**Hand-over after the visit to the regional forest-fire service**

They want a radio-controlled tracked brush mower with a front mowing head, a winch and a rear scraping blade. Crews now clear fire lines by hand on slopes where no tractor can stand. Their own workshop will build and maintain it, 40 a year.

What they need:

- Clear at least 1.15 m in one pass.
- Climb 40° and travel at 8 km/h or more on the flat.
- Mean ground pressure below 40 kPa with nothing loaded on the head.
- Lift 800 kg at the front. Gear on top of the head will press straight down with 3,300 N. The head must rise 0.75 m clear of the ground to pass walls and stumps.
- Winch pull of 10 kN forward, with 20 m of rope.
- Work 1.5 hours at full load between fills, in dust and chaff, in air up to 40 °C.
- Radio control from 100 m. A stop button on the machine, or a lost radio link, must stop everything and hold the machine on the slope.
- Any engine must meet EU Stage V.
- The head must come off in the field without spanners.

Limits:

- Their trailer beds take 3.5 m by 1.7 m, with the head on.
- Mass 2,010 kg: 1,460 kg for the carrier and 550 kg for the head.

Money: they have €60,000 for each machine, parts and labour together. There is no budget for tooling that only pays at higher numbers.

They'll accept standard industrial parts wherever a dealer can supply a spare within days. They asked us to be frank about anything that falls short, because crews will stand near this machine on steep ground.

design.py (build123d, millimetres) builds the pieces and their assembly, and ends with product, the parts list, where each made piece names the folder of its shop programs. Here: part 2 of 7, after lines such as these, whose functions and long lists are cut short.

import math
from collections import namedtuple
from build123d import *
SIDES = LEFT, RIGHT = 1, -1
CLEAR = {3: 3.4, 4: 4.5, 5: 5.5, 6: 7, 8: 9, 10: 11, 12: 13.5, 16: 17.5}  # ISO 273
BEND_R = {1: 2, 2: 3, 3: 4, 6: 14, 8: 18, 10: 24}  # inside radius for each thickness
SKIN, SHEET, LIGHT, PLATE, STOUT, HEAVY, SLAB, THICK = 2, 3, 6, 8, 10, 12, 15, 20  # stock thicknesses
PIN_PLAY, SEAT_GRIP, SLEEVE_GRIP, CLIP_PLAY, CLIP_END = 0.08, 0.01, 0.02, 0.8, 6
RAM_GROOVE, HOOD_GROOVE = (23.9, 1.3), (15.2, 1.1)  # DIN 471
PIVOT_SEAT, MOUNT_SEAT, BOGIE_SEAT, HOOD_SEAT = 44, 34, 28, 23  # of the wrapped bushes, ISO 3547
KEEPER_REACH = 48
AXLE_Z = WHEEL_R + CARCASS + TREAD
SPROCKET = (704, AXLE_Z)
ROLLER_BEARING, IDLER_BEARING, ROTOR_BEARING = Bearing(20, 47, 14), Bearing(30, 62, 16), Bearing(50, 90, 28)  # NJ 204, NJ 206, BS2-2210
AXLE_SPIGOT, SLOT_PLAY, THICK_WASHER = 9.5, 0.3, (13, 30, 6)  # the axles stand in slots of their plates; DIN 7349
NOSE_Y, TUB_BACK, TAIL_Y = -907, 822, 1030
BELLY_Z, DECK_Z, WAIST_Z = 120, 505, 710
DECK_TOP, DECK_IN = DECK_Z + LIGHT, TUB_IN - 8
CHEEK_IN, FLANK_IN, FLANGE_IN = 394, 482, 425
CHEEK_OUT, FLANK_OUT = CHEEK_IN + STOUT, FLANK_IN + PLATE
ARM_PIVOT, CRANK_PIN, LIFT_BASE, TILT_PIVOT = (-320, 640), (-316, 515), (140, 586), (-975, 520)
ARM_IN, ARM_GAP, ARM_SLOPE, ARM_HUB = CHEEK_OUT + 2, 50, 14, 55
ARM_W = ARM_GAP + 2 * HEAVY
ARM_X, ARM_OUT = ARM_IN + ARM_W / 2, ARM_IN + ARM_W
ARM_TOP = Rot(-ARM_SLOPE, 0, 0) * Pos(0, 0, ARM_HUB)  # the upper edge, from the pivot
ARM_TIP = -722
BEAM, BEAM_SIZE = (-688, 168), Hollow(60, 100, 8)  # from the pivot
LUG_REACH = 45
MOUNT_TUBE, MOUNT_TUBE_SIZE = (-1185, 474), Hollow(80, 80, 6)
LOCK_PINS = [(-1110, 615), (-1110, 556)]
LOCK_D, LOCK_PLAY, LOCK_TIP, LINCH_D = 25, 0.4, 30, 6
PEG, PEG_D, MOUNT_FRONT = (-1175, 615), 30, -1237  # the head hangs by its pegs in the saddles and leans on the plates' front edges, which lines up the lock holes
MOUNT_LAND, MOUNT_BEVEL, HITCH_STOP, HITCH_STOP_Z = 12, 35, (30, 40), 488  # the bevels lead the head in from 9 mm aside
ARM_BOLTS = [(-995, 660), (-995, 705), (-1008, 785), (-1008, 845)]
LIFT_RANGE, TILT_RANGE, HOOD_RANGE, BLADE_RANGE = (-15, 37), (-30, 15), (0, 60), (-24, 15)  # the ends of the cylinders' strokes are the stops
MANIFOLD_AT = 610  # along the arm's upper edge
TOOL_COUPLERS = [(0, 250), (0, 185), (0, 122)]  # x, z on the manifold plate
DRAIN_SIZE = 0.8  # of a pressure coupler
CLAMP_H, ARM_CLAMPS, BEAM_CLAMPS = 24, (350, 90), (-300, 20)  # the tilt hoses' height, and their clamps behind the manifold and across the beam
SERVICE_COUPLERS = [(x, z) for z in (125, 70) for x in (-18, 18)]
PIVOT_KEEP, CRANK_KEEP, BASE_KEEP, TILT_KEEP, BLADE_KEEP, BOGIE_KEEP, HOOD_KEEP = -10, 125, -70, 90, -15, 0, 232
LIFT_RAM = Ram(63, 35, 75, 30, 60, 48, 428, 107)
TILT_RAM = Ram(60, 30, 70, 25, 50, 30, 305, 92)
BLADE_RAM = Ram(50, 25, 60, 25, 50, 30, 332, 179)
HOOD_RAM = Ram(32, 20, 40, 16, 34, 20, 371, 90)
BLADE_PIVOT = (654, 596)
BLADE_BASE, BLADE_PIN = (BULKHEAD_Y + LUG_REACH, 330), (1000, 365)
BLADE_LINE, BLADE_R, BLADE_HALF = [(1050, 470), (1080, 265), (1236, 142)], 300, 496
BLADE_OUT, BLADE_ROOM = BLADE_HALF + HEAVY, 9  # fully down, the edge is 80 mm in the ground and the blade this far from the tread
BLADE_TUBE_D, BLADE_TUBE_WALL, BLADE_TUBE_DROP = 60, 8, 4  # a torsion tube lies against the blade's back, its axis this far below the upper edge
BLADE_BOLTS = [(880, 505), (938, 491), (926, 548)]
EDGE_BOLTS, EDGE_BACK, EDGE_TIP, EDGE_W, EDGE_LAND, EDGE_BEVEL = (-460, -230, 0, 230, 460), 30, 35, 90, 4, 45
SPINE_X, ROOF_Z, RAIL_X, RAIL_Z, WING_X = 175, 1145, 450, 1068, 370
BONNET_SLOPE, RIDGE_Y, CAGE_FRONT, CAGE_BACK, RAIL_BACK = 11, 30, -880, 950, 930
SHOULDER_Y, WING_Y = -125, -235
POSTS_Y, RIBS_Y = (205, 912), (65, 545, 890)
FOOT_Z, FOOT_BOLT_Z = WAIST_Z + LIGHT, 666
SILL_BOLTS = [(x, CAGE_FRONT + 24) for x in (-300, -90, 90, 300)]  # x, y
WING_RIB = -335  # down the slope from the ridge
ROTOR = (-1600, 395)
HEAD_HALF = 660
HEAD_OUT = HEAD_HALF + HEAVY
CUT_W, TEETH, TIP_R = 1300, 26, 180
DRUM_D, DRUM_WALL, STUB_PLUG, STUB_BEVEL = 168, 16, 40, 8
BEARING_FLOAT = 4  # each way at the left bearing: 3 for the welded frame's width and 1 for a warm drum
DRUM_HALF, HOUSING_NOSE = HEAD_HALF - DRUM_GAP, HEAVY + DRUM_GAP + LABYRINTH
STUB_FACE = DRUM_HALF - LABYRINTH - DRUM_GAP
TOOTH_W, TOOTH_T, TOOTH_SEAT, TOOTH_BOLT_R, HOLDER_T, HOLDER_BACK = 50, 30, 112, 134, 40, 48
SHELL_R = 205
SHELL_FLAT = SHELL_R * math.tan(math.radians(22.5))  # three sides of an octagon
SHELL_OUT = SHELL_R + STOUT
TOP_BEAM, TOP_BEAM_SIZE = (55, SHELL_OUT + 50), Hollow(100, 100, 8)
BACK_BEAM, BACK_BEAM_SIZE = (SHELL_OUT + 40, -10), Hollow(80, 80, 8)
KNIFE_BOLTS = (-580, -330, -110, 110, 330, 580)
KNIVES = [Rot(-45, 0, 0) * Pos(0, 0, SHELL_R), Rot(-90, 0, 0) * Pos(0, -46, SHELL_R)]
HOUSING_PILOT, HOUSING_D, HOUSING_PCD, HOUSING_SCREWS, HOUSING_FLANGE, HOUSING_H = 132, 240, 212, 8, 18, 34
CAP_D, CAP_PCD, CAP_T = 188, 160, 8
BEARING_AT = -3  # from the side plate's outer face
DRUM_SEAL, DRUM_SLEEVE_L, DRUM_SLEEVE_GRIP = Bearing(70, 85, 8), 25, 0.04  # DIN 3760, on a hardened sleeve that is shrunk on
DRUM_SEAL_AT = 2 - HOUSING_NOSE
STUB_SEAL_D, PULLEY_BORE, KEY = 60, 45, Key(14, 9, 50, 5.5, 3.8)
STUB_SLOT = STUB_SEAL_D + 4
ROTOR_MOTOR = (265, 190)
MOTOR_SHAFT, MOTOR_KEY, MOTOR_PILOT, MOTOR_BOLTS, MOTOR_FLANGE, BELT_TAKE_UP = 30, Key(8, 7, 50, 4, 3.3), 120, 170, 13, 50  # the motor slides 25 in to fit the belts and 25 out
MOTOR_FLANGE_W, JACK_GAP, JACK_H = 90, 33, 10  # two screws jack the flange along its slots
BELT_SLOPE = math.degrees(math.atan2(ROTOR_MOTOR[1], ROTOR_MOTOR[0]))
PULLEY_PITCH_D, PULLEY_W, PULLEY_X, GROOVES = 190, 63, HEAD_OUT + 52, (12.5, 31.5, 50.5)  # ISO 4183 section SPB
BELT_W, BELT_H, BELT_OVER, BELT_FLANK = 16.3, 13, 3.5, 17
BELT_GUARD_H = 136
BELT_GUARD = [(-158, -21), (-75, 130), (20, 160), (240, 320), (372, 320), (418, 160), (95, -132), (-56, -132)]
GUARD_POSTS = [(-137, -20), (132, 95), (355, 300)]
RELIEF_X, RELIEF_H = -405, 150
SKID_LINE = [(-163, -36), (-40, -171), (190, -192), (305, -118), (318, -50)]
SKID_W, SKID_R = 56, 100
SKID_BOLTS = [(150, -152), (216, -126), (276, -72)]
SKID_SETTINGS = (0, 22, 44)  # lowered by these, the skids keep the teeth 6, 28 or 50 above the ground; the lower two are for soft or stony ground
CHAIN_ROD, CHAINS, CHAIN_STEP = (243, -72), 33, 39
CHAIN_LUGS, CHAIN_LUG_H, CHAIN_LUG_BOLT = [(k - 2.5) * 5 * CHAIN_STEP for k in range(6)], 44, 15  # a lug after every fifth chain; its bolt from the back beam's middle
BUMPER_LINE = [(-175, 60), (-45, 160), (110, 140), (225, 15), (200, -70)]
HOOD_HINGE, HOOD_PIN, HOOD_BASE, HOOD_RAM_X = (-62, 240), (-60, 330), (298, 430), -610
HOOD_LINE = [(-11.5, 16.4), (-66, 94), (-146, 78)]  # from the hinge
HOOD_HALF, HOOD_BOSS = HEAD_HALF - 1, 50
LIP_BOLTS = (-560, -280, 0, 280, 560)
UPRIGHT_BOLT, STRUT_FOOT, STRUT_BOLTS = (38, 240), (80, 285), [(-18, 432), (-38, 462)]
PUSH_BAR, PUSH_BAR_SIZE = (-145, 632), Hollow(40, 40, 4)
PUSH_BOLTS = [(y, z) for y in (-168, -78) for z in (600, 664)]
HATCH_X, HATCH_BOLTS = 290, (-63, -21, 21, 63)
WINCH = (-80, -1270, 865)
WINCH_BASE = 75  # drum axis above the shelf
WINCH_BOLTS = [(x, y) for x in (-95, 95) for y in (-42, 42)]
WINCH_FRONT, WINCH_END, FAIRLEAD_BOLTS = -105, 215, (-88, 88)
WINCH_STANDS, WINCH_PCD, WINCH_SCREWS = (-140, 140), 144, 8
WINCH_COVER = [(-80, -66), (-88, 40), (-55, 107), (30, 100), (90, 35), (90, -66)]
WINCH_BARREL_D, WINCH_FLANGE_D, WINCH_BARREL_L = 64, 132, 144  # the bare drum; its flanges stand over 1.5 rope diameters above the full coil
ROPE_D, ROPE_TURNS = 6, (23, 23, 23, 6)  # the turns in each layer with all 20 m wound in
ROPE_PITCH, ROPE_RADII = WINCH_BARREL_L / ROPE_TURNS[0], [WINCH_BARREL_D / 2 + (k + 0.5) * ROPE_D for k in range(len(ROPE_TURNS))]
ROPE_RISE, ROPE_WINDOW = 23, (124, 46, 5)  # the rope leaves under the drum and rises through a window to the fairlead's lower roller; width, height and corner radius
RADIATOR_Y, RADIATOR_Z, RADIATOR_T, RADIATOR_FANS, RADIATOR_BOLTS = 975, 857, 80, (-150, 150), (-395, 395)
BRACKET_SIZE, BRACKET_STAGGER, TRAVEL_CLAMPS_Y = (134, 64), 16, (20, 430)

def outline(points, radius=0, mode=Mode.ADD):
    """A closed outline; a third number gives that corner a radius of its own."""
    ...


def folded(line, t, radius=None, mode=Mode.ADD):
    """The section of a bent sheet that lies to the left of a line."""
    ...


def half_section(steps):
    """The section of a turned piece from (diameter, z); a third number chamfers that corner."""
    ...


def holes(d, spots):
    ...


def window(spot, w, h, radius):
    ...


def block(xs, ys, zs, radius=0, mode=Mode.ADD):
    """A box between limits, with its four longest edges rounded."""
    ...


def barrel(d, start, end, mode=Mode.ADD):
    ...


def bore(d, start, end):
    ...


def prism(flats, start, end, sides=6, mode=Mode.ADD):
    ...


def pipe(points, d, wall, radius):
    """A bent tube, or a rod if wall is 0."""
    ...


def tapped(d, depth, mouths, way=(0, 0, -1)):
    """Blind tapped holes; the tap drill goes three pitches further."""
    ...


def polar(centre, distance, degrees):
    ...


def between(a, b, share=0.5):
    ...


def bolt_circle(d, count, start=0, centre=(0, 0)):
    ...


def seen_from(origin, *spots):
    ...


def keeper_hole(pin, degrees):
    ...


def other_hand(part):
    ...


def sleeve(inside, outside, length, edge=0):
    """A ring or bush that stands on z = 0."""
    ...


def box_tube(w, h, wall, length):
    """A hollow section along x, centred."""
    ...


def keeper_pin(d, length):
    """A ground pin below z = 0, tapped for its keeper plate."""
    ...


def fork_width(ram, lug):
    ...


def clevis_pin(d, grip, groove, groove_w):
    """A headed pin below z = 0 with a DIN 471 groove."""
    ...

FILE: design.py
def make_nose_plate():
    with BuildPart() as nose:
        with BuildSketch(Plane.YZ.offset(-CHEEK_IN)):
            folded([(NOSE_Y + 72, WAIST_Z), (NOSE_Y - PLATE, WAIST_Z), (NOSE_Y - PLATE, DECK_Z - 25)], PLATE)
        extrude(amount=2 * CHEEK_IN)
        for spot in SILL_BOLTS:
            bore(CLEAR[12], (*spot, WAIST_Z), (*spot, WAIST_Z - PLATE))
    return nose.part


TAIL_SLOPE = 33
TAIL_FOOT = polar((TUB_BACK, DECK_TOP), LIGHT, TAIL_SLOPE - 90)


def make_tail_plate():
    with BuildPart() as tail:
        with BuildSketch(Plane.YZ.offset(-FLANK_IN)):
            folded([TAIL_FOOT, (TAIL_Y, TAIL_FOOT[1] + (TAIL_Y - TAIL_FOOT[0]) * math.tan(math.radians(TAIL_SLOPE))), (TAIL_Y, WAIST_Z), (TAIL_Y - 90, WAIST_Z)], LIGHT)
        extrude(amount=2 * FLANK_IN)
        for s in SIDES:  # clears the flanks' flanges
            block((s * (FLANGE_IN - 1), s * FLANK_IN), (TAIL_Y - 90, TAIL_Y), (WAIST_Z - 30, WAIST_Z), mode=Mode.SUBTRACT)
        for x in RADIATOR_BOLTS:
            bore(CLEAR[10], (x, RADIATOR_Y, WAIST_Z), (x, RADIATOR_Y, WAIST_Z - LIGHT))
    return tail.part


def make_ram_lug():
    with BuildPart() as lug:
        with BuildSketch(Plane.YZ.offset(-HEAVY / 2)):
            outline([(-LUG_REACH, -28), (28, -28, 26), (28, 28, 26), (-LUG_REACH, 28)])
            holes(TILT_RAM.pin, [(0, 0)])
        extrude(amount=HEAVY)
    return lug.part


def make_pivot_boss():
    return sleeve(PIVOT_SEAT, 70, ARM_W, 1)


def make_keeper():
    with BuildPart() as keeper:
        with BuildSketch():
            outline([(-25, -31, 24), (KEEPER_REACH + 14, -12, 11), (KEEPER_REACH + 14, 12, 11), (-25, 31, 24)])
            holes(CLEAR[10], [(0, 0), (KEEPER_REACH, 0)])
        extrude(amount=LIGHT)
    return keeper.part


# Lift arm, drawn from its pivot


def on_arm_top(along, above=0):
    point = (ARM_TOP * Pos(0, -along, above)).position
    return point.Y, point.Z


def make_arm_plate():
    crank, tilt = seen_from(ARM_PIVOT, CRANK_PIN, TILT_PIVOT)
    with BuildPart() as plate:
        with BuildSketch(Plane.YZ):
            outline([(*on_arm_top(-46), 50), (ARM_TIP, on_arm_top(758)[1], 8), (ARM_TIP, 40, 20), (tilt[0] - 42, 10, 20), (tilt[0] - 42, tilt[1] - 42, 38), (tilt[0] + 44, tilt[1] - 42, 38),
                     (-622, 92, 25), (-236, 5, 40), (crank[0] - 12, crank[1] - 44, 36), (crank[0] + 38, crank[1] - 30, 30)])
            holes(70.4, [(0, 0)])
            holes(LIFT_RAM.pin, [crank, tilt])
            keeper_hole(crank, CRANK_KEEP)
            keeper_hole(tilt, TILT_KEEP)
            holes(10, seen_from(ARM_PIVOT, *ARM_BOLTS))
        extrude(amount=HEAVY)
    return plate.part


def arm_strip(length):
    with BuildPart() as strip:
        with BuildSketch():
            Rectangle(ARM_GAP, length, align=(Align.CENTER, Align.MAX))
        extrude(amount=-PLATE)
    return strip.part


def make_arm_top_strip():
    return arm_strip(750)


def make_arm_bottom_strip():
    return arm_strip(370)


def make_arm_front_strip():
    return arm_strip(170)


def make_arm_beam():
    return box_tube(*BEAM_SIZE, 2 * ARM_IN)


def make_tool_manifold():
    with BuildPart() as plate:
        with BuildSketch(Plane.XZ):
            outline([(-ARM_W / 2, 0), (ARM_GAP / 2 + 4, 0), (ARM_GAP / 2 + 4, 285), (-ARM_W / 2, 285, 15)])
            holes(30.5, TOOL_COUPLERS[:2])
            holes(24.5, TOOL_COUPLERS[2:])
        extrude(amount=PLATE)
    return plate.part


def make_service_manifold():
    with BuildPart() as plate:
        with BuildSketch(Plane.XZ):
            outline([(-ARM_W / 2, 0), (ARM_W / 2, 0), (ARM_W / 2, 150, 15), (-ARM_W / 2, 150, 15)])
            holes(16.5, SERVICE_COUPLERS)
            holes(34, [(0, CLAMP_H + 2)])
        extrude(amount=PLATE)
    return plate.part


def make_manifold_post():
    with BuildPart() as post:
        with BuildSketch(Plane.YZ):
            outline([on_arm_top(MANIFOLD_AT + 20), on_arm_top(MANIFOLD_AT - 60), (*on_arm_top(MANIFOLD_AT - 8, 285), 5), (*on_arm_top(MANIFOLD_AT + 62, 270), 10)])
        extrude(amount=PLATE)
    return post.part


def make_hose_fin():
    with BuildPart() as fin:
        with BuildSketch(Plane.YZ):
            outline([on_arm_top(480), on_arm_top(180), (-205, 265, 120), (-380, 392, 300), (-508, 436, 10)])
            for along in (440, 230):  # slots for hose straps
                window(on_arm_top(along, 42), 16, 40, 7)
        extrude(amount=LIGHT)
    return fin.part


COUPLER_TAIL = [(0, -215, 0), (0, -255, 0), (-116, -290, 52)]  # the hose end's elbow


def make_tool_coupler():
    corner, end = map(Vector, COUPLER_TAIL[1:])
    with BuildPart() as coupler:
        barrel(30, (0, 45, 0), (0, 0, 0))
        prism(41, (0, 0, 0), (0, -22, 0))
        for d, start, stop in ((36, 22, 60), (46, 60, 125), (38, 125, 160), (28, 160, 215)):
            barrel(d, (0, -start, 0), (0, -stop, 0))
        for start in (160, 192):
            prism(36, (0, -start, 0), (0, -start - 22, 0))
        pipe(COUPLER_TAIL, 24, 0, 45)
        barrel(37, end + (corner - end).normalized() * 60, end)
    return coupler.part


def make_drain_coupler():
    with BuildPart() as coupler:
        add(make_tool_coupler().scale(DRAIN_SIZE))
    return coupler.part


def make_service_coupler():
    with BuildPart() as coupler:
        barrel(16, (0, 30, 0), (0, 0, 0))
        prism(22, (0, 0, 0), (0, -14, 0))
        for d, start, stop in ((22, 14, 40), (28, 40, 85), (20, 85, 170)):
            barrel(d, (0, -start, 0), (0, -stop, 0))
        prism(22, (0, -105, 0), (0, -120, 0))
    return coupler.part


def make_hose_clamp(d=25):
    half, top = d / 2 + 15, d / 2 + 8
    with BuildPart() as clamp:
        block((-half, half), (-15, 15), (-CLAMP_H, top), 3)
        for s in SIDES:
            prism(10, (s * (half - 8), 0, top), (s * (half - 8), 0, top + 4))
        bore(d, (0, -15, 0), (0, 15, 0))
    return clamp.part


def make_hose_bracket():
    """Stands along x from its welded edge."""
    length, half = BRACKET_SIZE[0], BRACKET_SIZE[1] / 2
    with BuildPart() as bracket:
        with BuildSketch():
            outline([(0, -half), (length, -half, 3), (length, half, 3), (0, half)])
        extrude(amount=-PLATE)
    return bracket.part


def make_pivot_pin():
    return keeper_pin(40, FLANK_OUT + HEAVY - CHEEK_IN)


def make_base_pin():
    return keeper_pin(LIFT_RAM.pin, FLANK_OUT + HEAVY - CHEEK_IN)


def make_arm_pin():
    return keeper_pin(LIFT_RAM.pin, ARM_W)


def make_ram_pin():
    return clevis_pin(TILT_RAM.pin, fork_width(TILT_RAM, HEAVY), *RAM_GROOVE)


def ram_ports(ram):
    """Where the two elbows stand on a cylinder: along it, and above its axis."""
    return [(ram.eye / 2 + 22, ram.tube / 2 + 16), (ram.eye / 2 + 62 + ram.stroke, ram.tube / 2 + 16)]


def make_ram_barrel(ram):
    """The base pin lies along x and the rod points to +y."""
    neck, front = ram.eye / 2 + 6, ram.closed - ram.eye / 2 - 22
    with BuildPart() as body:
        barrel(ram.tube, (0, neck, 0), (0, front, 0))
        chamfer(body.edges().filter_by(GeomType.CIRCLE), 2)
        barrel(ram.eye, (-ram.width / 2, 0, 0), (ram.width / 2, 0, 0))
        block((-ram.width / 2, ram.width / 2), (0, neck), (-ram.eye / 3, ram.eye / 3))
        for y, z in ram_ports(ram):
            block((-10, 10), (y - 10, y + 10), (0, z + 10), 3)
        if ram is HOOD_RAM:  # its load-holding valve stands outside, with a steel line to the rod end
            side, far = -ram.tube / 2, ram.closed - 55
            block((side + 3, side - 28), (50, 120), (-8, 26), 2)
            barrel(12, (side - 9, 120, 0), (side - 9, far, 0))
            barrel(18, (side + 3, far, 0), (side - 18, far, 0))
        bore(ram.pin, (-ram.width, 0, 0), (ram.width, 0, 0))
        bore(ram.bore, (0, neck + 18, 0), (0, neck + 53 + ram.stroke, 0))
        bore(ram.rod + 0.1, (0, neck + 18, 0), (0, front, 0))
    return body.part


def make_ram_rod(ram):
    """From its eye, pointing to -y."""
    tail = ram.eye / 2 + 24 - ram.closed
    with BuildPart() as rod:
        barrel(ram.eye, (-ram.width / 2, 0, 0), (ram.width / 2, 0, 0))
        barrel(ram.rod - 0.02, (0, -ram.pin / 2 - 1, 0), (0, tail, 0))
        barrel(ram.bore - 0.1, (0, tail, 0), (0, tail + 35, 0))
        bore(ram.pin, (-ram.width, 0, 0), (ram.width, 0, 0))
    return rod.part


# Quick mount and winch


def make_mount_plate_left():
    """Lies flat, from the tilt pivot, with its outer face up."""
    (y, z), front, r = seen_from(TILT_PIVOT, PEG)[0], MOUNT_FRONT - TILT_PIVOT[0], (PEG_D + SLOT_PLAY) / 2
    with BuildPart() as plate:
        with BuildSketch():
            outline([(42, -42, 38), (42, 42, 38), (-70, 42, 15), (-105, 128, 20), (y + 30, 128, 8), (y + r, z + 4), (y + r, z), (y - r, z), (y - r, z + 4), (y - 30, z + 21, 5), (front, z + 21), (front, -98), (-150, -98, 30)])
            holes(2 * r, [(y, z)])
            holes(54.4, [(0, 0)])
            holes(LOCK_D, seen_from(TILT_PIVOT, *LOCK_PINS))
        extrude(amount=THICK)
        with BuildSketch(Plane.XZ):
            outline([(front, MOUNT_LAND), (front + (THICK - MOUNT_LAND) / math.tan(math.radians(MOUNT_BEVEL)), THICK), (front, THICK)])
        extrude(amount=130, both=True, mode=Mode.SUBTRACT)
    return plate.part


def make_mount_plate_right():
    return other_hand(make_mount_plate_left())


def make_mount_boss():
    return sleeve(MOUNT_SEAT, 54, ARM_GAP - 2, 1)


def make_mount_tube():
    return box_tube(*MOUNT_TUBE_SIZE, 2 * ARM_X - THICK)


LOCK_GRIP = HEAVY + 1 + THICK
LINCH_AT = -LOCK_GRIP - LINCH_D / 2 - 0.5
RING_R, RING_WIRE = 19, 2.4
RING_AT = (0, RING_R - (RING_WIRE + LOCK_D - LOCK_PLAY) / 2, -(LINCH_D + RING_WIRE) / 2 - 0.2)


def make_lock_pin():
    shank, tip = LOCK_D - LOCK_PLAY, -LOCK_GRIP - LOCK_TIP
    with BuildPart() as pin:
        with BuildSketch(Plane.XZ):
            half_section([(0, 100), (38, 100, 3), (38, 76), (30, 72), (30, 0), (shank, 0), (shank, tip + 18), (15, tip), (0, tip)])
        revolve(axis=Axis.Z)
        bore(LINCH_D + 0.5, (0, -LOCK_D, LINCH_AT), (0, LOCK_D, LINCH_AT))
    return pin.part


def make_linch_pin():
    with BuildPart() as pin:
        barrel(LINCH_D, (0, -20, 0), (0, 16, 0))
        block((-5, 5), (16, 28), (-9, 3), 2)
        with Locations(RING_AT):
            Torus(RING_R, RING_WIRE / 2 + 0.02, mode=Mode.SUBTRACT)
    return pin.part


def make_linch_ring():
    """It springs down over the lock pin's tip, and so keeps the linch pin in."""
    with BuildPart() as ring:
        with Locations(RING_AT):
            Torus(RING_R, RING_WIRE / 2)
    return ring.part


def make_hitch_peg():
    with BuildPart() as peg:
        barrel(PEG_D, (0, 0, -LOCK_GRIP), (0, 0, 0))
    return peg.part


def make_hitch_stop():
    with BuildPart() as stop:
        with BuildSketch(Plane.YZ):
            Rectangle(*HITCH_STOP, align=(Align.MAX, Align.CENTER))
        extrude(amount=THICK)
    return stop.part


def make_winch_stand():
    """Welded all round the mount's tube."""
    (y, z), top, leg = MOUNT_TUBE, WINCH[2] - WINCH_BASE - STOUT, MOUNT_TUBE_SIZE.w / 2 + 25
    with BuildPart() as stand:
        with BuildSketch(Plane.YZ.offset(-SLAB / 2)):
            outline(seen_from(WINCH[1:], (y - leg, z - 52, 25), (y + leg, z - 52, 25), (y + leg, z + 60, 40), (y + 30, 660, 40), (WINCH[1] + 70, top), (WINCH[1] - 60, top), (WINCH[1] - 60, top - 20, 10), (y - leg, 670, 60)))
            window(*seen_from(WINCH[1:], (y, z - 0.5)), MOUNT_TUBE_SIZE.w + 1, MOUNT_TUBE_SIZE.h + 1, 2 * MOUNT_TUBE_SIZE.wall - 1)
        extrude(amount=SLAB)
    return stand.part


def make_winch_shelf():
    with BuildPart() as shelf:
        with BuildSketch(Plane.YZ.offset(-160)):
            folded([(WINCH_FRONT, 48), (WINCH_FRONT, -WINCH_BASE - STOUT), (75, -WINCH_BASE - STOUT)], STOUT)
        extrude(amount=320)
        for s in SIDES:  # the upstand is as wide as the fairlead
            block((s * 105, s * 160), (WINCH_FRONT, WINCH_FRONT + 44), (-100, 50), mode=Mode.SUBTRACT)
        with BuildSketch(Plane.XZ.offset(-WINCH_FRONT)):
            RectangleRounded(*ROPE_WINDOW)
        extrude(amount=-STOUT, mode=Mode.SUBTRACT)
        for x in FAIRLEAD_BOLTS:
            bore(10, (x, WINCH_FRONT, 0), (x, WINCH_FRONT + STOUT, 0))
        for spot in WINCH_BOLTS:
            bore(CLEAR[10], (*spot, -WINCH_BASE), (*spot, -WINCH_BASE - STOUT))
    return shelf.part


def make_winch():
    with BuildPart() as winch:
        for s in SIDES:  # drum supports and tie bars
            block((s * 78, s * 112), (-60, 60), (-WINCH_BASE, 96), 6)
            barrel(16, (-78, s * 45, 82), (78, s * 45, 82))
        barrel(16, (-78, -50, 58), (78, -50, 58))
        barrel(112, (112, 0, 0), (WINCH_END, 0, 0))  # planetary gear and brake
        barrel(WINCH_PCD + 14, (WINCH_END - 14, 0, 0), (WINCH_END, 0, 0))
        barrel(84, (-112, 0, 0), (-205, 0, 0))  # orbital motor
        for s in SIDES:
            prism(19, (-205, s * 20, 0), (-225, s * 20, 0))
        bore(40.1, (-100, 0, 0), (100, 0, 0))
        for spot in WINCH_BOLTS:
            bore(10, (*spot, -WINCH_BASE), (*spot, 22 - WINCH_BASE))
        for spot in bolt_circle(WINCH_PCD, WINCH_SCREWS):
            bore(6, (WINCH_END, *spot), (WINCH_END - 14, *spot))
    return winch.part


def make_winch_drum():
    half = [(0, 99.5), (40, 99.5), (40, 77), (WINCH_FLANGE_D, 77), (WINCH_FLANGE_D, WINCH_BARREL_L / 2), (WINCH_BARREL_D, WINCH_BARREL_L / 2)]
    with BuildPart() as drum:
        with BuildSketch(Plane.XZ):
            half_section(half + [(d, -z) for d, z in half[::-1]])
        revolve(axis=Axis.Z)
    return drum.part


def make_winch_rope():  # as it lies on the drum; the covered turns are drawn as one
    start = -WINCH_BARREL_L / 2
    with BuildPart() as rope:
        with BuildSketch(Plane.XZ):
            for radius, turns in zip(ROPE_RADII[-2:], ROPE_TURNS[-2:]):
                end = start + turns * ROPE_PITCH
                half_section([(WINCH_BARREL_D, start), (2 * radius, start), (2 * radius, end), (WINCH_BARREL_D, end)])
                with Locations(*[(radius, start + (k + 0.5) * ROPE_PITCH) for k in range(turns)]):
                    Circle(ROPE_D / 2)
        revolve(axis=Axis.Z)
    return rope.part


def make_fairlead():
    with BuildPart() as lead:
        block((-102, 102), (-5, 0), (-46, 46))
        with BuildSketch(Plane.XZ):
            RectangleRounded(*ROPE_WINDOW)
        extrude(amount=5, mode=Mode.SUBTRACT)
        for s in SIDES:
            barrel(30, (-72, -21, s * 24), (72, -21, s * 24))
            barrel(28, (s * 60, -52, -42), (s * 60, -52, 42))
            block((s * 72, s * 76), (-38, -5), (-46, 46))
            for z in (-46, 42):
                block((s * 44, s * 76), (-68, -5), (z, z + 4))
        for x in FAIRLEAD_BOLTS:
            bore(CLEAR[10], (x, 0, 0), (x, -5, 0))
    return lead.part


def make_hook():
    with BuildPart() as hook:
        with BuildSketch(Plane.XZ.offset(-10)):
            outline([(-25, 24, 22), (-25, -30, 30), (-62, -85, 50), (-30, -142, 45), (35, -142, 40), (60, -90, 40), (44, -52, 5), (30, -58, 5), (33, -92, 20), (16, -114, 18), (-14, -114, 18), (-28, -84, 25), (0, -42, 15), (25, -24, 12), (25, 24, 22)])
            holes(22, [(0, 0)])
        extrude(amount=20)
        fillet(hook.edges().filter_by(Plane.XZ), 4)
        barrel(8, (17, 0, -22), (35, 0, -60))  # safety catch
    return hook.part


def make_winch_cowl():
    with BuildPart() as cowl:
        with BuildSketch(Plane.YZ.offset(WINCH_END)):
            folded(WINCH_COVER[::-1], SKIN, 20)
        extrude(amount=-100)
    return cowl.part


def make_winch_end_plate():
    with BuildPart() as plate:
        with BuildSketch(Plane.YZ.offset(WINCH_END)):
            outline([(*WINCH_COVER[0], 0), *WINCH_COVER[1:-1], (*WINCH_COVER[-1], 0), (70, -102, 10)], 20 + SKIN)
            holes(CLEAR[6], bolt_circle(WINCH_PCD, WINCH_SCREWS))
        extrude(amount=SHEET)
    return plate.part

# Rear blade, drawn from its pivot

BLADE_FACE = seen_from(BLADE_PIVOT, *BLADE_LINE)
BLADE_EDGE = Plane(origin=(0, *BLADE_FACE[2]), x_dir=(1, 0, 0), z_dir=(0, BLADE_FACE[1][1] - BLADE_FACE[2][1], BLADE_FACE[2][0] - BLADE_FACE[1][0]))  # y runs on past the lower edge
BLADE_SLOPE = math.degrees(math.atan2(BLADE_FACE[1][1] - BLADE_FACE[0][1], BLADE_FACE[1][0] - BLADE_FACE[0][0]))  # down its upper part
BLADE_TUBE = polar(polar(BLADE_FACE[0], BLADE_TUBE_DROP, BLADE_SLOPE), BLADE_TUBE_D / 2, BLADE_SLOPE - 90)


def behind_blade():
    top, knee, low = BLADE_FACE
    outline([top, (*knee, BLADE_R + HEAVY), low, (low[0], top[1] + 100), (top[0], top[1] + 100)], mode=Mode.SUBTRACT)


def make_blade():
    with BuildPart() as blade:
        with BuildSketch(Plane.YZ.offset(-BLADE_HALF)):
            folded(BLADE_FACE, HEAVY, BLADE_R)
        extrude(amount=2 * BLADE_HALF)
        with BuildSketch(BLADE_EDGE):
            with Locations(*[(x, -EDGE_BACK) for x in EDGE_BOLTS]):
                Circle(12 / 2)
        extrude(amount=HEAVY, mode=Mode.SUBTRACT)
    return blade.part


def make_blade_edge():
    back, heel = EDGE_TIP - EDGE_W, EDGE_TIP - (HEAVY - EDGE_LAND) / math.tan(math.radians(EDGE_BEVEL))
    with BuildPart() as edge:
        with BuildSketch(Plane.YZ.offset(-BLADE_HALF)):
            outline([(back, 0), (EDGE_TIP, 0), (EDGE_TIP, EDGE_LAND), (heel, HEAVY), (back, HEAVY)])
        extrude(amount=2 * BLADE_HALF)
        for x in EDGE_BOLTS:
            bore(CLEAR[12], (x, -EDGE_BACK, 0), (x, -EDGE_BACK, HEAVY))
    return edge.part


def make_blade_bracket():
    sprocket = (Rot(-BLADE_RANGE[0], 0, 0) * Pos(0, *seen_from(BLADE_PIVOT, SPROCKET)[0])).position
    with BuildPart() as bracket:
        with BuildSketch(Plane.YZ):
            outline(seen_from(BLADE_PIVOT, (860, 568, 15), (860, 380), (1075, 380), (1062, 472), (945, 568, 20)))
            holes(2 * (AXLE_Z + BLADE_ROOM), [(sprocket.Y, sprocket.Z)])
            holes(12, seen_from(BLADE_PIVOT, *BLADE_BOLTS))
        extrude(amount=HEAVY)
    return bracket.part


def make_blade_rib():
    with BuildPart() as rib:
        with BuildSketch(Plane.YZ.offset(-HEAVY / 2)):
            outline(seen_from(BLADE_PIVOT, (1065, 436), (980, 452, 5), (958, 365, 40), (1025, 235, 30), (1180, 160, 5), (1200, 200)))
            behind_blade()
            holes(BLADE_TUBE_D + SLOT_PLAY, [BLADE_TUBE])
            holes(BLADE_RAM.pin, seen_from(BLADE_PIVOT, BLADE_PIN))
        extrude(amount=HEAVY)
    return rib.part


def make_blade_tube():
    """Ties the cylinder's ribs to both brackets, so that the open plate doesn't twist."""
    return sleeve(BLADE_TUBE_D - 2 * BLADE_TUBE_WALL, BLADE_TUBE_D, 2 * BLADE_HALF)


def make_blade_arm():
    with BuildPart() as arm:
        with BuildSketch(Plane.YZ):
            outline([(-48, 52, 40), (-48, -42, 40), (190, -85, 40), (262, -222, 15), (315, -212, 15), (292, 0, 50)])
            holes(40, [(0, 0)])
            holes(CLEAR[12], seen_from(BLADE_PIVOT, *BLADE_BOLTS))
            keeper_hole((0, 0), BLADE_KEEP)
        extrude(amount=SLAB)
    return arm.part


def make_blade_pin():
    return keeper_pin(40, SLAB + 1 + ARM_W)


# Mulching head, drawn from the rotor's axis

MOTOR_BOLT_SPOTS = bolt_circle(MOTOR_BOLTS, 2, BELT_SLOPE + 90, ROTOR_MOTOR)


def head_side(back_corners, motor):
    with BuildPart() as side:
        with BuildSketch(Plane.YZ):
            outline([(-95, 268, 20), (-98, 215, 20), (-168, 162, 30), (-202, -15, 15), (*SKID_LINE[0], 0), *[(*p, SKID_R) for p in SKID_LINE[1:4]], (*SKID_LINE[4], 0), *back_corners, (-5, 325, 10), (-15, 268, 10)])
            holes(HOUSING_PILOT + 0.3, [(0, 0)])
            with Locations((0, -130)):  # the rotor's stub rises through this slot
                Rectangle(STUB_SLOT, 200, mode=Mode.SUBTRACT)
            holes(12, bolt_circle(HOUSING_PCD, HOUSING_SCREWS) + SKID_BOLTS)
            holes(16, [STRUT_FOOT, UPRIGHT_BOLT])
            holes(20, [HOOD_HINGE])
            keeper_hole(HOOD_HINGE, HOOD_KEEP)
            holes(CLEAR[10], [CHAIN_ROD])
            if motor:
                with Locations(ROTOR_MOTOR):
                    SlotCenterToCenter(BELT_TAKE_UP, MOTOR_PILOT + 1, rotation=BELT_SLOPE, mode=Mode.SUBTRACT)
                holes(12, MOTOR_BOLT_SPOTS)
                holes(10, GUARD_POSTS)
        extrude(amount=HEAVY)
    return side.part


def make_head_side_left():
    return head_side([(302, 40, 30), (128, 215, 30), (112, 325, 10)], False)


def make_head_side_right():
    return head_side([(430, 150, 30), (378, 325, 20)], True)


def make_slot_filler():
    """Closes the side plate's slot once the rotor is in; the housing's lowest screw holds it."""
    with BuildPart() as filler:
        with BuildSketch(Plane.YZ):
            outline([SKID_LINE[0], (*SKID_LINE[1], SKID_R), SKID_LINE[2], (SKID_LINE[2][0], 0)])
            Rectangle(STUB_SLOT - 2 * SLOT_PLAY, 2 * SHELL_R, mode=Mode.INTERSECT)
            holes(HOUSING_PILOT + 2 * SLOT_PLAY, [(0, 0)])
            holes(12, [(0, -HOUSING_PCD / 2)])
        extrude(amount=HEAVY)
    return filler.part


def make_shell():
    with BuildPart() as shell:
        with BuildSketch(Plane.YZ.offset(-HEAD_HALF)):
            folded([(-45, SHELL_R), (SHELL_FLAT, SHELL_R), (SHELL_R, SHELL_FLAT), (SHELL_R, -90)], STOUT)
        extrude(amount=2 * HEAD_HALF)
        with BuildSketch(*[Plane(place) for place in KNIVES]):
            with Locations(*[(x, 0) for x in KNIFE_BOLTS]):
                Circle(CLEAR[12] / 2)
        extrude(amount=STOUT, mode=Mode.SUBTRACT)
    return shell.part


def make_counter_knife():
    with BuildPart() as knife:
        with BuildSketch():
            Rectangle(CUT_W, 40)
            holes(12, [(x, 0) for x in KNIFE_BOLTS])
        extrude(amount=-SLAB)
    return knife.part


def make_top_beam():
    return box_tube(*TOP_BEAM_SIZE, 2 * HEAD_HALF)


def make_accessory_pad():
    with BuildPart() as pad:
        with BuildSketch():
            RectangleRounded(180, 60, 8)
            holes(12, [(x, 0) for x in HATCH_BOLTS])
        extrude(amount=THICK)
    return pad.part


def make_back_beam():
    low = -BACK_BEAM_SIZE.h / 2
    with BuildPart() as beam:
        add(box_tube(*BACK_BEAM_SIZE, 2 * HEAD_HALF))
        for x in CHAIN_LUGS:
            bore(10, (x, CHAIN_LUG_BOLT, low), (x, CHAIN_LUG_BOLT, low + BACK_BEAM_SIZE.wall))
    return beam.part


def make_hitch_plate():
    upper, lower = seen_from(ROTOR, *LOCK_PINS)
    front, low = TOP_BEAM[0] + TOP_BEAM_SIZE.w / 2, BACK_BEAM[1] + BACK_BEAM_SIZE.w / 2
    slant = SHELL_R + SHELL_FLAT + STOUT * math.sqrt(2)  # y + z on the shell's slanted back
    with BuildPart() as plate:
        with BuildSketch(Plane.YZ):
            outline([(front, slant - front), (SHELL_OUT, slant - SHELL_OUT), (SHELL_OUT, low), (285, low), (lower[0] + 34, lower[1] - 30, 25), (upper[0] + 34, upper[1] + 34, 25), (330, 298, 60), (front, 298)])
            with Locations(ROTOR_MOTOR):
                SlotCenterToCenter(BELT_TAKE_UP, MOTOR_PILOT + 8, rotation=BELT_SLOPE, mode=Mode.SUBTRACT)
            holes(LOCK_D, [upper, lower])
            holes(PEG_D + SLOT_PLAY, seen_from(ROTOR, PEG))
        extrude(amount=HEAVY)
    return plate.part


RAM_SHELF_Z = 298


def make_ram_shelf():
    front = TOP_BEAM[0] + TOP_BEAM_SIZE.w / 2
    with BuildPart() as shelf:
        with BuildSketch():
            outline([(0, front), (150, front), (100, 340, 15), (0, 340)])
        extrude(amount=-SLAB)
    return shelf.part


def make_ram_post():
    y, z = HOOD_BASE
    with BuildPart() as post:
        with BuildSketch(Plane.YZ.offset(-PLATE / 2)):
            outline([(y - 80, RAM_SHELF_Z), (y + 36, RAM_SHELF_Z), (y + 20, z + 20, 17), (y - 20, z + 20, 17), (y - 16, z - 45, 20)])
            holes(HOOD_RAM.pin, [HOOD_BASE])
        extrude(amount=PLATE)
    return post.part


def make_bearing_bumper():
    with BuildPart() as strip:
        with BuildSketch(Plane.YZ):
            folded(BUMPER_LINE[::-1], LIGHT)
        extrude(amount=36)
    return strip.part


def make_skid_plate():
    with BuildPart() as plate:
        with BuildSketch(Plane.YZ):
            outline([between(*SKID_LINE[1:3], 0.2), *[(*p, SKID_R) for p in SKID_LINE[2:4]], SKID_LINE[4], (296, -13, 10), (260, -13, 10), (260, -90, 8), (231, -90, 8), (231, -67, 12),
                     (206, -67, 12), (194, -93, 8), (142, -93, 14), (110, -137, 20), (10, -137, 8)])
            holes(CLEAR[12], [(y, z + drop) for y, z in SKID_BOLTS for drop in SKID_SETTINGS])
        extrude(amount=PLATE)
    return plate.part


def make_skid_sole():
    with BuildPart() as sole:
        with BuildSketch(Plane.YZ):
            folded(SKID_LINE[::-1], HEAVY, SKID_R)
        extrude(amount=SKID_W)
    return sole.part


def make_rotor_tube():
    return sleeve(DRUM_D - 2 * DRUM_WALL, DRUM_D, 2 * DRUM_HALF)


STUB_SHOULDER = HEAD_OUT + BEARING_AT - STUB_FACE
PULLEY_SEAT, STUB_STEP = PULLEY_X - STUB_FACE, STUB_SHOULDER + ROTOR_BEARING.width - 0.5
STUB_STOCK, STUB_RELIEF = 0.45, (4, 0.5)  # left for grinding after welding; the relief's width, and what it takes off the diameter
STUB_SEATS = [(STUB_SEAL_D, 0, STUB_SHOULDER), (ROTOR_BEARING.bore + SEAT_GRIP, STUB_SHOULDER, STUB_STEP)]
DRIVE_SEATS = [*STUB_SEATS, (PULLEY_BORE - 0.02, STUB_STEP, PULLEY_SEAT + PULLEY_W - 1)]


def rotor_stub(seats):
    """From its face in the tube outward. The weld lies flush in the plug's bevel, and each seat ends in a relief for the grinding wheel."""
    plug, (width, less) = DRUM_D - 2 * DRUM_WALL - 0.2, STUB_RELIEF
    steps = [step for d, start, end in seats for step in ((d - less, start), (d - less, start + width), (d, start + width), (d, end, 1))]
    with BuildPart() as stub:
        with BuildSketch(Plane.XZ):
            half_section([(0, -STUB_PLUG), (plug, -STUB_PLUG, 2), (plug, 0, STUB_BEVEL), *steps, (0, seats[-1][2])])
        revolve(axis=Axis.Z)
        tapped(12, 24, [(0, 0, seats[-1][2])])
    return stub.part


def make_idle_stub():
    return rotor_stub(STUB_SEATS)


def key_seat(shaft_d, key, z):
    with BuildSketch(Plane.YZ.offset(shaft_d / 2 - key.in_shaft), mode=Mode.PRIVATE) as slot:
        with Locations((0, z)):
            SlotOverall(key.length, key.w, rotation=90)
    extrude(slot.sketch, amount=key.h, mode=Mode.SUBTRACT)


def make_drive_stub():
    with BuildPart() as stub:
        add(rotor_stub(DRIVE_SEATS))
        key_seat(PULLEY_BORE, KEY, PULLEY_SEAT + PULLEY_W / 2)
    return stub.part


def make_key(key):
    with BuildPart() as part:
        with BuildSketch(Plane.YZ.offset(-key.in_shaft)):
            SlotOverall(key.length, key.w, rotation=90)
        extrude(amount=key.h)
    return part.part


def make_tooth_holder():
    with BuildPart() as holder:
        with BuildSketch(Plane.YZ.offset(-HOLDER_T / 2)):
            outline([(-TOOTH_T - 4, 60), (-TOOTH_T, TOOTH_SEAT), (0, TOOTH_SEAT), (0, TIP_R - 14), (HOLDER_BACK, TIP_R - 22, 8), (HOLDER_BACK, TOOTH_SEAT, 10), (74, 30)])
            holes(10, [(0, TOOTH_SEAT)])  # clears the tooth's corner
            holes(DRUM_D, [(0, 0)])
        extrude(amount=HOLDER_T)
        bore(CLEAR[16], (0, 0, TOOTH_BOLT_R), (0, HOLDER_BACK, TOOTH_BOLT_R))
    return holder.part


TIP_SEAT, TOOTH_HEEL, TOOTH_RELIEF = (8 - TOOTH_T, TIP_R - 24), TIP_R - 14, 19


def make_tooth():
    y, z = TIP_SEAT
    with BuildPart() as tooth:
        with BuildSketch(Plane.YZ.offset(-TOOTH_W / 2)):
            outline([(-TOOTH_T, TOOTH_SEAT), (0, TOOTH_SEAT), (0, TOOTH_HEEL), (y, TOOTH_HEEL - y * math.tan(math.radians(TOOTH_RELIEF))), (y, z), (-TOOTH_T, z)])
        extrude(amount=TOOTH_W)
        bore(16, (0, 0, TOOTH_BOLT_R), (0, -TOOTH_T, TOOTH_BOLT_R))
    return tooth.part


def make_carbide_tip():
    y, z = TIP_SEAT
    with BuildPart() as tip:
        with BuildSketch(Plane.YZ.offset(-TOOTH_W / 2)):
            outline([(-TOOTH_T, z), (y, z), (y, z + 17), (-TOOTH_T - 4, z + 21)])
        extrude(amount=TOOTH_W)
    return tip.part


def make_depth_limiter():
    with BuildPart() as limiter:
        with BuildSketch(Plane.YZ.offset(-HEAVY / 2)):
            Circle(TIP_R - 24)
            outline([(0, 0), polar((0, 0), 300, 128), polar((0, 0), 300, 185), polar((0, 0), TIP_R - 20, 205), polar((0, 0), 70, 245)], mode=Mode.INTERSECT)
            holes(DRUM_D, [(0, 0)])
        extrude(amount=HEAVY)
    return limiter.part


def make_balance_weight():
    with BuildPart() as weight:
        with BuildSketch(Plane.YZ.offset(-HEAVY / 2)):
            Circle(DRUM_D / 2 + 14)
            outline([(0, 0), polar((0, 0), DRUM_D, -35), polar((0, 0), DRUM_D, 5)], mode=Mode.INTERSECT)
            holes(DRUM_D, [(0, 0)])
        extrude(amount=HEAVY)
    return weight.part


def make_bearing_housing():
    seal, shoulder = DRUM_SEAL_AT + DRUM_SEAL.width, BEARING_AT - BEARING_FLOAT
    with BuildPart() as housing:
        with BuildSketch(Plane.XZ):
            half_section([(DRUM_SEAL.outside, -HOUSING_NOSE, 1), (HOUSING_PILOT, -HOUSING_NOSE, 2), (HOUSING_PILOT, 0), (HOUSING_D, 0, 1), (HOUSING_D, HOUSING_FLANGE, 2), (CAP_D, HOUSING_FLANGE), (CAP_D, HOUSING_H, 1),
                          (ROTOR_BEARING.outside, HOUSING_H, 1), (ROTOR_BEARING.outside, shoulder), (80, shoulder), (80, seal), (DRUM_SEAL.outside, seal)])
        revolve(axis=Axis.Z)
        for spot in bolt_circle(HOUSING_PCD, HOUSING_SCREWS):
            bore(CLEAR[12], (*spot, 0), (*spot, HOUSING_FLANGE))
        tapped(8, 16, [(*spot, HOUSING_H) for spot in bolt_circle(CAP_PCD, 4, 45)])
    return housing.part


CAP_SPIGOT = HOUSING_H - BEARING_AT - ROTOR_BEARING.width


def bearing_cap(inner_steps, spigot):
    pilot = ROTOR_BEARING.outside - 0.1
    with BuildPart() as cap:
        with BuildSketch(Plane.XZ):
            half_section([(CAP_D, CAP_T, 2), (CAP_D, 0), (pilot, 0), (pilot, -spigot, 0.5), (80, -spigot), *inner_steps])
        revolve(axis=Axis.Z)
        for spot in bolt_circle(CAP_PCD, 4, 45):
            bore(CLEAR[8], (*spot, 0), (*spot, CAP_T))
    return cap.part


def make_closed_cap():
    """Its short spigot lets the left bearing float; the right one is clamped between a locating ring and the open cap."""
    return bearing_cap([(80, CAP_T + 3), (0, CAP_T + 3), (0, CAP_T + 8), (124, CAP_T + 8), (140, CAP_T)], CAP_SPIGOT - BEARING_FLOAT)


def make_open_cap():
    return bearing_cap([(80, CAP_T, 1)], CAP_SPIGOT)


def make_seal_sleeve():
    return sleeve(PULLEY_BORE + 0.1, STUB_SEAL_D, PULLEY_SEAT - STUB_SHOULDER - ROTOR_BEARING.width, 0.5)


def make_end_washer():
    return sleeve(CLEAR[12], STUB_SEAL_D, LIGHT)


PULLEY_D, GROOVE_DEPTH = PULLEY_PITCH_D + 2 * BELT_OVER, 18
GROOVE_ROOT = BELT_W - 2 * GROOVE_DEPTH * math.tan(math.radians(BELT_FLANK))


def keyway_top(shaft_d, key):
    return shaft_d / 2 + key.in_hub


def pulley(shaft_d, key):
    root_d = PULLEY_D - 2 * GROOVE_DEPTH
    grooves = [step for z in GROOVES for step in ((PULLEY_D, z - BELT_W / 2), (root_d, z - GROOVE_ROOT / 2), (root_d, z + GROOVE_ROOT / 2), (PULLEY_D, z + BELT_W / 2))]
    with BuildPart() as wheel:
        with BuildSketch(Plane.XZ):
            half_section([(shaft_d, 0, 1), (PULLEY_D, 0, 1), *grooves, (PULLEY_D, PULLEY_W, 1), (shaft_d, PULLEY_W, 1)])
        revolve(axis=Axis.Z)
        block((0, keyway_top(shaft_d, key)), (-key.w / 2, key.w / 2), (0, PULLEY_W), mode=Mode.SUBTRACT)
    return wheel.part


def make_rotor_pulley():
    return pulley(PULLEY_BORE, KEY)


def make_motor_pulley():
    return pulley(MOTOR_SHAFT, MOTOR_KEY)


def make_belt():
    span, r = math.hypot(*ROTOR_MOTOR), PULLEY_PITCH_D / 2 + BELT_OVER
    low = BELT_W / 2 - BELT_H * math.tan(math.radians(BELT_FLANK))
    with BuildPart() as belt:
        with BuildLine() as back:
            Line((0, r), (span, r))
            ThreePointArc((span, r), (span + r, 0), (span, -r))
            Line((span, -r), (0, -r))
            ThreePointArc((0, -r), (-r, 0), (0, r))
        with BuildSketch(Plane.YZ):
            outline([(r, -BELT_W / 2), (r, BELT_W / 2), (r - BELT_H, low), (r - BELT_H, -low)])
        sweep(path=back.wire())
    return belt.part


RELIEF_BOLTS = [(s * 30, s * 22) for s in SIDES]
RELIEF_PORTS = [(-20, 14), (20, -14)]
MOTOR_PAD, DRAIN_PORT = 46, (RELIEF_X + HEAD_OUT + 60, 28, 40)


def make_rotor_motor():
    """From its flange on the side plate; the body runs to +x."""
    pad = RELIEF_X + HEAD_OUT
    with BuildPart() as motor:
        with BuildSketch(Plane.YZ):
            RectangleRounded(MOTOR_BOLTS + 36, MOTOR_FLANGE_W, 10, rotation=BELT_SLOPE + 90)
            SlotCenterToCenter(BELT_TAKE_UP, MOTOR_PILOT + 16, rotation=BELT_SLOPE)
            with Locations(*seen_from(ROTOR_MOTOR, *MOTOR_BOLT_SPOTS)):  # slots set the belts' tension
                SlotCenterToCenter(BELT_TAKE_UP, CLEAR[12], rotation=BELT_SLOPE, mode=Mode.SUBTRACT)
        extrude(amount=-MOTOR_FLANGE)
        barrel(90, (-MOTOR_FLANGE, 0, 0), (-44, 0, 0))
        barrel(MOTOR_PILOT, (0, 0, 0), (pad + 45, 0, 0))
        block((pad - 45, pad + 45), (-60, 60), (MOTOR_PAD, 60), mode=Mode.SUBTRACT)
        elbow = Vector(DRAIN_PORT[:2])
        prism(22, elbow - Vector(15, 0, 0), elbow + Vector(13, 0, 0))
        barrel(20, elbow, DRAIN_PORT)
        bore(40.1, (-44, 0, 0), (80, 0, 0))
        for x, y in RELIEF_BOLTS:
            bore(10, (pad + x, y, MOTOR_PAD), (pad + x, y, MOTOR_PAD - 24))
    return motor.part


def make_jack_lug():
    with BuildPart() as lug:
        with BuildSketch():
            outline([(-12, -15, 6), (JACK_H, -15), (JACK_H, 15), (-12, 15, 6)])
            holes(10, [(0, 0)])
        extrude(amount=HEAVY)
    return lug.part


def make_rotor_motor_shaft():
    with BuildPart() as shaft:
        barrel(40, (0, 0, HEAD_OUT - PULLEY_X - 79.8), (0, 0, 0))
        barrel(MOTOR_SHAFT - 0.02, (0, 0, 0), (0, 0, PULLEY_W - 1))
        key_seat(MOTOR_SHAFT, MOTOR_KEY, PULLEY_W / 2)
        bore(12, (0, 0, PULLEY_W - 1), (0, 0, PULLEY_W - 27))
    return shaft.part


def make_relief_block():
    with BuildPart() as valve:
        block((-43, 43), (-36, 36), (0, RELIEF_H), 3)
        for spot in RELIEF_BOLTS:
            bore(CLEAR[10], (*spot, 0), (*spot, RELIEF_H))
            bore(18, (*spot, 60), (*spot, RELIEF_H))
        for spot in RELIEF_PORTS[:2]:
            prism(32, (*spot, RELIEF_H), (*spot, RELIEF_H + 30))
            barrel(31, (*spot, RELIEF_H + 30), (*spot, RELIEF_H + 85))
        for z in (100, 130):  # cross-port relief cartridges
            prism(24, (43, 0, z), (62, 0, z))
            barrel(16, (62, 0, z), (90, 0, z))
    return valve.part


def guard_band(corners):
    """Runs from a seam on the first side to one on the last."""
    with BuildPart() as band:
        with BuildSketch(Plane.YZ):
            folded([between(*corners[:2], 0.75), *corners[1:-1], between(*corners[-2:], 0.75)][::-1], SHEET)
        extrude(amount=-BELT_GUARD_H)
    return band.part


def make_guard_front_band():
    return guard_band(BELT_GUARD[6:] + BELT_GUARD[:4])


def make_guard_rear_band():
    return guard_band(BELT_GUARD[2:])


def make_guard_lid():
    with BuildPart() as lid:
        with BuildSketch(Plane.YZ):
            outline(BELT_GUARD, BEND_R[SHEET] + SHEET)
            holes(CLEAR[10], GUARD_POSTS)
        extrude(amount=-SHEET)
    return lid.part


def make_guard_post():
    return sleeve(12, 20, BELT_GUARD_H)


def make_chain_rod():
    with BuildPart() as rod:
        Cylinder(9, 2 * HEAD_HALF)
        for s in SIDES:
            tapped(10, 22, [(0, 0, s * HEAD_HALF)], (0, 0, -s))
    return rod.part


def make_chain_spacer():
    return sleeve(19, 23, CHAIN_STEP - 10)


def make_chain_lug():
    """Hangs under the back beam, round a spacer of the rod, and leans on the shell."""
    front, top = SHELL_OUT - BACK_BEAM[0], BACK_BEAM[1] - BACK_BEAM_SIZE.h / 2
    with BuildPart() as lug:
        with BuildSketch(Plane.YZ.offset(-THICK / 2)):
            outline([(front, 0), (front, -CHAIN_LUG_H, 12), (CHAIN_LUG_BOLT + 15, -CHAIN_LUG_H), (CHAIN_LUG_BOLT + 15, 0)], 3)
            holes(25, seen_from((BACK_BEAM[0], top), CHAIN_ROD))
        extrude(amount=THICK)
        bore(CLEAR[10], (0, CHAIN_LUG_BOLT, 0), (0, CHAIN_LUG_BOLT, -CHAIN_LUG_H))
    return lug.part


def make_chain():
    """Three links of 8 mm chain hanging on the rod, drawn with eight-sided wire"""
    with BuildPart() as chain:
        for k, plane in enumerate((Plane.YZ, Plane.XZ, Plane.YZ)):
            with BuildPart() as link:
                with BuildSketch(plane.offset(-4)):
                    with Locations((0, -10.5 - 39.5 * k)):
                        SlotOverall(55, 35, rotation=90)
                        SlotOverall(39, 19, rotation=90, mode=Mode.SUBTRACT)
                extrude(amount=8)
                chamfer(link.edges().filter_by(plane), 2.3)
    return chain.part


# Hood, drawn from its hinge

HOOD_LIP = Plane(origin=(0, *HOOD_LINE[2]), x_dir=(1, 0, 0), z_dir=(0, HOOD_LINE[2][1] - HOOD_LINE[1][1], HOOD_LINE[1][0] - HOOD_LINE[2][0]))  # on top of the front edge
HOOD_W, LIP_BACK = 2 * HOOD_HALF - 2 * PLATE - 12, 20


def make_hood_plate():
    with BuildPart() as plate:
        with BuildSketch(Plane.YZ.offset(-HOOD_W / 2)):
            folded(HOOD_LINE, LIGHT)
        extrude(amount=HOOD_W)
        with BuildSketch(HOOD_LIP):
            with Locations(*[(x, LIP_BACK) for x in LIP_BOLTS]):
                Circle(CLEAR[8] / 2)
        extrude(amount=-LIGHT, mode=Mode.SUBTRACT)
    return plate.part


def make_hood_lip():
    with BuildPart() as lip:
        with BuildSketch():
            Rectangle(HOOD_W - 20, 50)
            holes(8, [(x, 0) for x in LIP_BOLTS])
        extrude(amount=STOUT)
    return lip.part


def make_hood_tube():
    return sleeve(30, 40, 2 * (HOOD_HALF - HOOD_BOSS))


def make_hood_boss():
    with BuildPart() as boss:
        with BuildSketch(Plane.XZ):
            half_section([(HOOD_SEAT, 0, 0.5), (40, 0, 1), (40, -HOOD_BOSS), (29.6, -HOOD_BOSS), (29.6, -HOOD_BOSS - 10, 1), (21, -HOOD_BOSS - 10), (21, -25), (HOOD_SEAT, -25)])
        revolve(axis=Axis.Z)
    return boss.part


def make_hood_rib():
    with BuildPart() as rib:
        with BuildSketch(Plane.YZ):
            outline([(0, 0), (HOOD_LINE[1][0], HOOD_LINE[1][1] + 1, 18), (*HOOD_LINE[2], 2), (HOOD_LINE[2][0] + 2, 58, 4), (-78, 62, 20), (-16, -8)])
            holes(40, [(0, 0)])
        extrude(amount=PLATE)
    return rib.part


def make_hood_lever():
    pin = seen_from(HOOD_HINGE, HOOD_PIN)[0]
    with BuildPart() as lever:
        with BuildSketch(Plane.YZ.offset(-PLATE / 2)):
            outline([HOOD_LINE[0], (0, 0), (16, 0), (pin[0] + 19, pin[1] + 19, 17), (pin[0] - 20, pin[1] + 19, 17), between(*HOOD_LINE[:2], 0.7)])
            holes(40, [(0, 0)])
            holes(HOOD_RAM.pin, [pin])
        extrude(amount=PLATE)
    return lever.part


def make_hood_pin():
    return keeper_pin(20, HEAVY + 1 + 30)


def make_hood_ram_pin():
    return clevis_pin(HOOD_RAM.pin, fork_width(HOOD_RAM, PLATE), *HOOD_GROOVE)


# Push frame, drawn from the rotor's axis


def make_upright():
    with BuildPart() as upright:
        with BuildSketch(Plane.YZ):
            outline([(-12, 208, 15), (68, 212, 22), (62, 268, 20), (8, 375, 60), (8, 440, 20), (-52, 550, 60), (-52, 688, 12), (-198, 688, 12), (-198, 578, 12), (-135, 565, 20), (-25, 285, 40)])
            holes(12, STRUT_BOLTS)
            holes(CLEAR[12], PUSH_BOLTS)
            holes(CLEAR[16], [UPRIGHT_BOLT])
        extrude(amount=HEAVY)
    return upright.part


def make_strut():
    with BuildPart() as strut:
        with BuildSketch(Plane.YZ):
            SlotCenterPoint(between(STRUT_FOOT, STRUT_BOLTS[1]), STRUT_FOOT, 40)
            holes(CLEAR[12], STRUT_BOLTS)
            holes(CLEAR[16], [STRUT_FOOT])
        extrude(amount=STOUT)
    return strut.part


def make_strut_spacer():
    return sleeve(CLEAR[16], 36, HEAVY)


def make_push_bar():
    return box_tube(*PUSH_BAR_SIZE, 2 * (HEAD_OUT - STOUT))


def make_push_bar_flange():
    with BuildPart() as flange:
        with BuildSketch(Plane.YZ):
            with Locations(between(PUSH_BOLTS[0], PUSH_BOLTS[3])):
                RectangleRounded(132, 102, 18)
            holes(CLEAR[12], PUSH_BOLTS)
        extrude(amount=STOUT)
    return flange.part


# Cage. Each facet of the skin lies in the plane of its tubes' axes; only the left ones are listed.

FALL = math.tan(math.radians(BONNET_SLOPE))
SPINE_LINE = [(0, CAGE_FRONT, FOOT_Z), (0, CAGE_FRONT, ROOF_Z - (RIDGE_Y - CAGE_FRONT) * FALL), (0, RIDGE_Y, ROOF_Z), (0, CAGE_BACK, ROOF_Z)]
HOOP_LINE = [(WING_X, CAGE_FRONT, FOOT_Z), (WING_X, CAGE_FRONT, RAIL_Z - (WING_Y - CAGE_FRONT) * FALL), (WING_X, WING_Y, RAIL_Z), (RAIL_X, SHOULDER_Y, RAIL_Z), (RAIL_X, RAIL_BACK, RAIL_Z)]
ROOF = Pos(0, 0, ROOF_Z)
SLOPE = Pos(0, RIDGE_Y, ROOF_Z) * Rot(BONNET_SLOPE, 0, 0)
SHOULDER_FALL, SHOULDER_W = (ROOF_Z - RAIL_Z) / (RAIL_X - SPINE_X), math.hypot(ROOF_Z - RAIL_Z, RAIL_X - SPINE_X)
SHOULDER = Pos(SPINE_X, 0, ROOF_Z) * Rot(0, math.degrees(math.atan(SHOULDER_FALL)), 0)
WING_DROP = -(SLOPE.inverse() * Pos(*HOOP_LINE[2])).position.Z
WING_W = math.hypot(WING_DROP, WING_X - SPINE_X)
WING = SLOPE * Pos(SPINE_X, 0, 0) * Rot(0, math.degrees(math.asin(WING_DROP / WING_W)), 0)
GUSSET = Plane(origin=(SPINE_X, RIDGE_Y, ROOF_Z), x_dir=(0, 1, FALL), z_dir=(SHOULDER_FALL, -FALL, 1)).location * Rot(0, 0, -90)
WALL, TRIM = Plane.YZ.offset(RAIL_X).location, Plane.YZ.offset(WING_X).location
NOSE = Plane.XZ.offset(-CAGE_FRONT).location
GABLE = Plane(origin=(0, RIBS_Y[2], 0), x_dir=(-1, 0, 0), z_dir=(0, 1, 0)).location
WING_BAY = (-875, WING_RIB)


def bay_tabs(width, bay):
    return [(tube, x, y, way) for y in (bay[0] + 33, bay[1] - 33) for tube, x, way in (("spine", 0, 0), ("hoop", width, 180))]


# Tabs that carry the covers: the tube, the point on its axis in the facet, and the way the tab points
ROOF_TABS = [("spine", SPINE_X, y, 180) for y in (130, 505, 855)]
BONNET_TABS = [("spine", SPINE_X, y, 180) for y in (-50, -430, -810)]
SNOUT_TABS = [("spine", SPINE_X, 800, 180)]
NOSE_TABS = [(tube, x, z, way) for z in (770, 860) for tube, x, way in (("spine", SPINE_X, 0), ("hoop", WING_X, 180))]
GUSSET_TABS = [("spine", 0, y, 0) for y in (-30, -150, -270)]
REAR_FRAME_TABS = [("hoop", 300, RAIL_Z, -90), ("hoop", 820, RAIL_Z, -90), ("front post", POSTS_Y[0], 736, 0), ("rear post", POSTS_Y[1], 736, 180)]
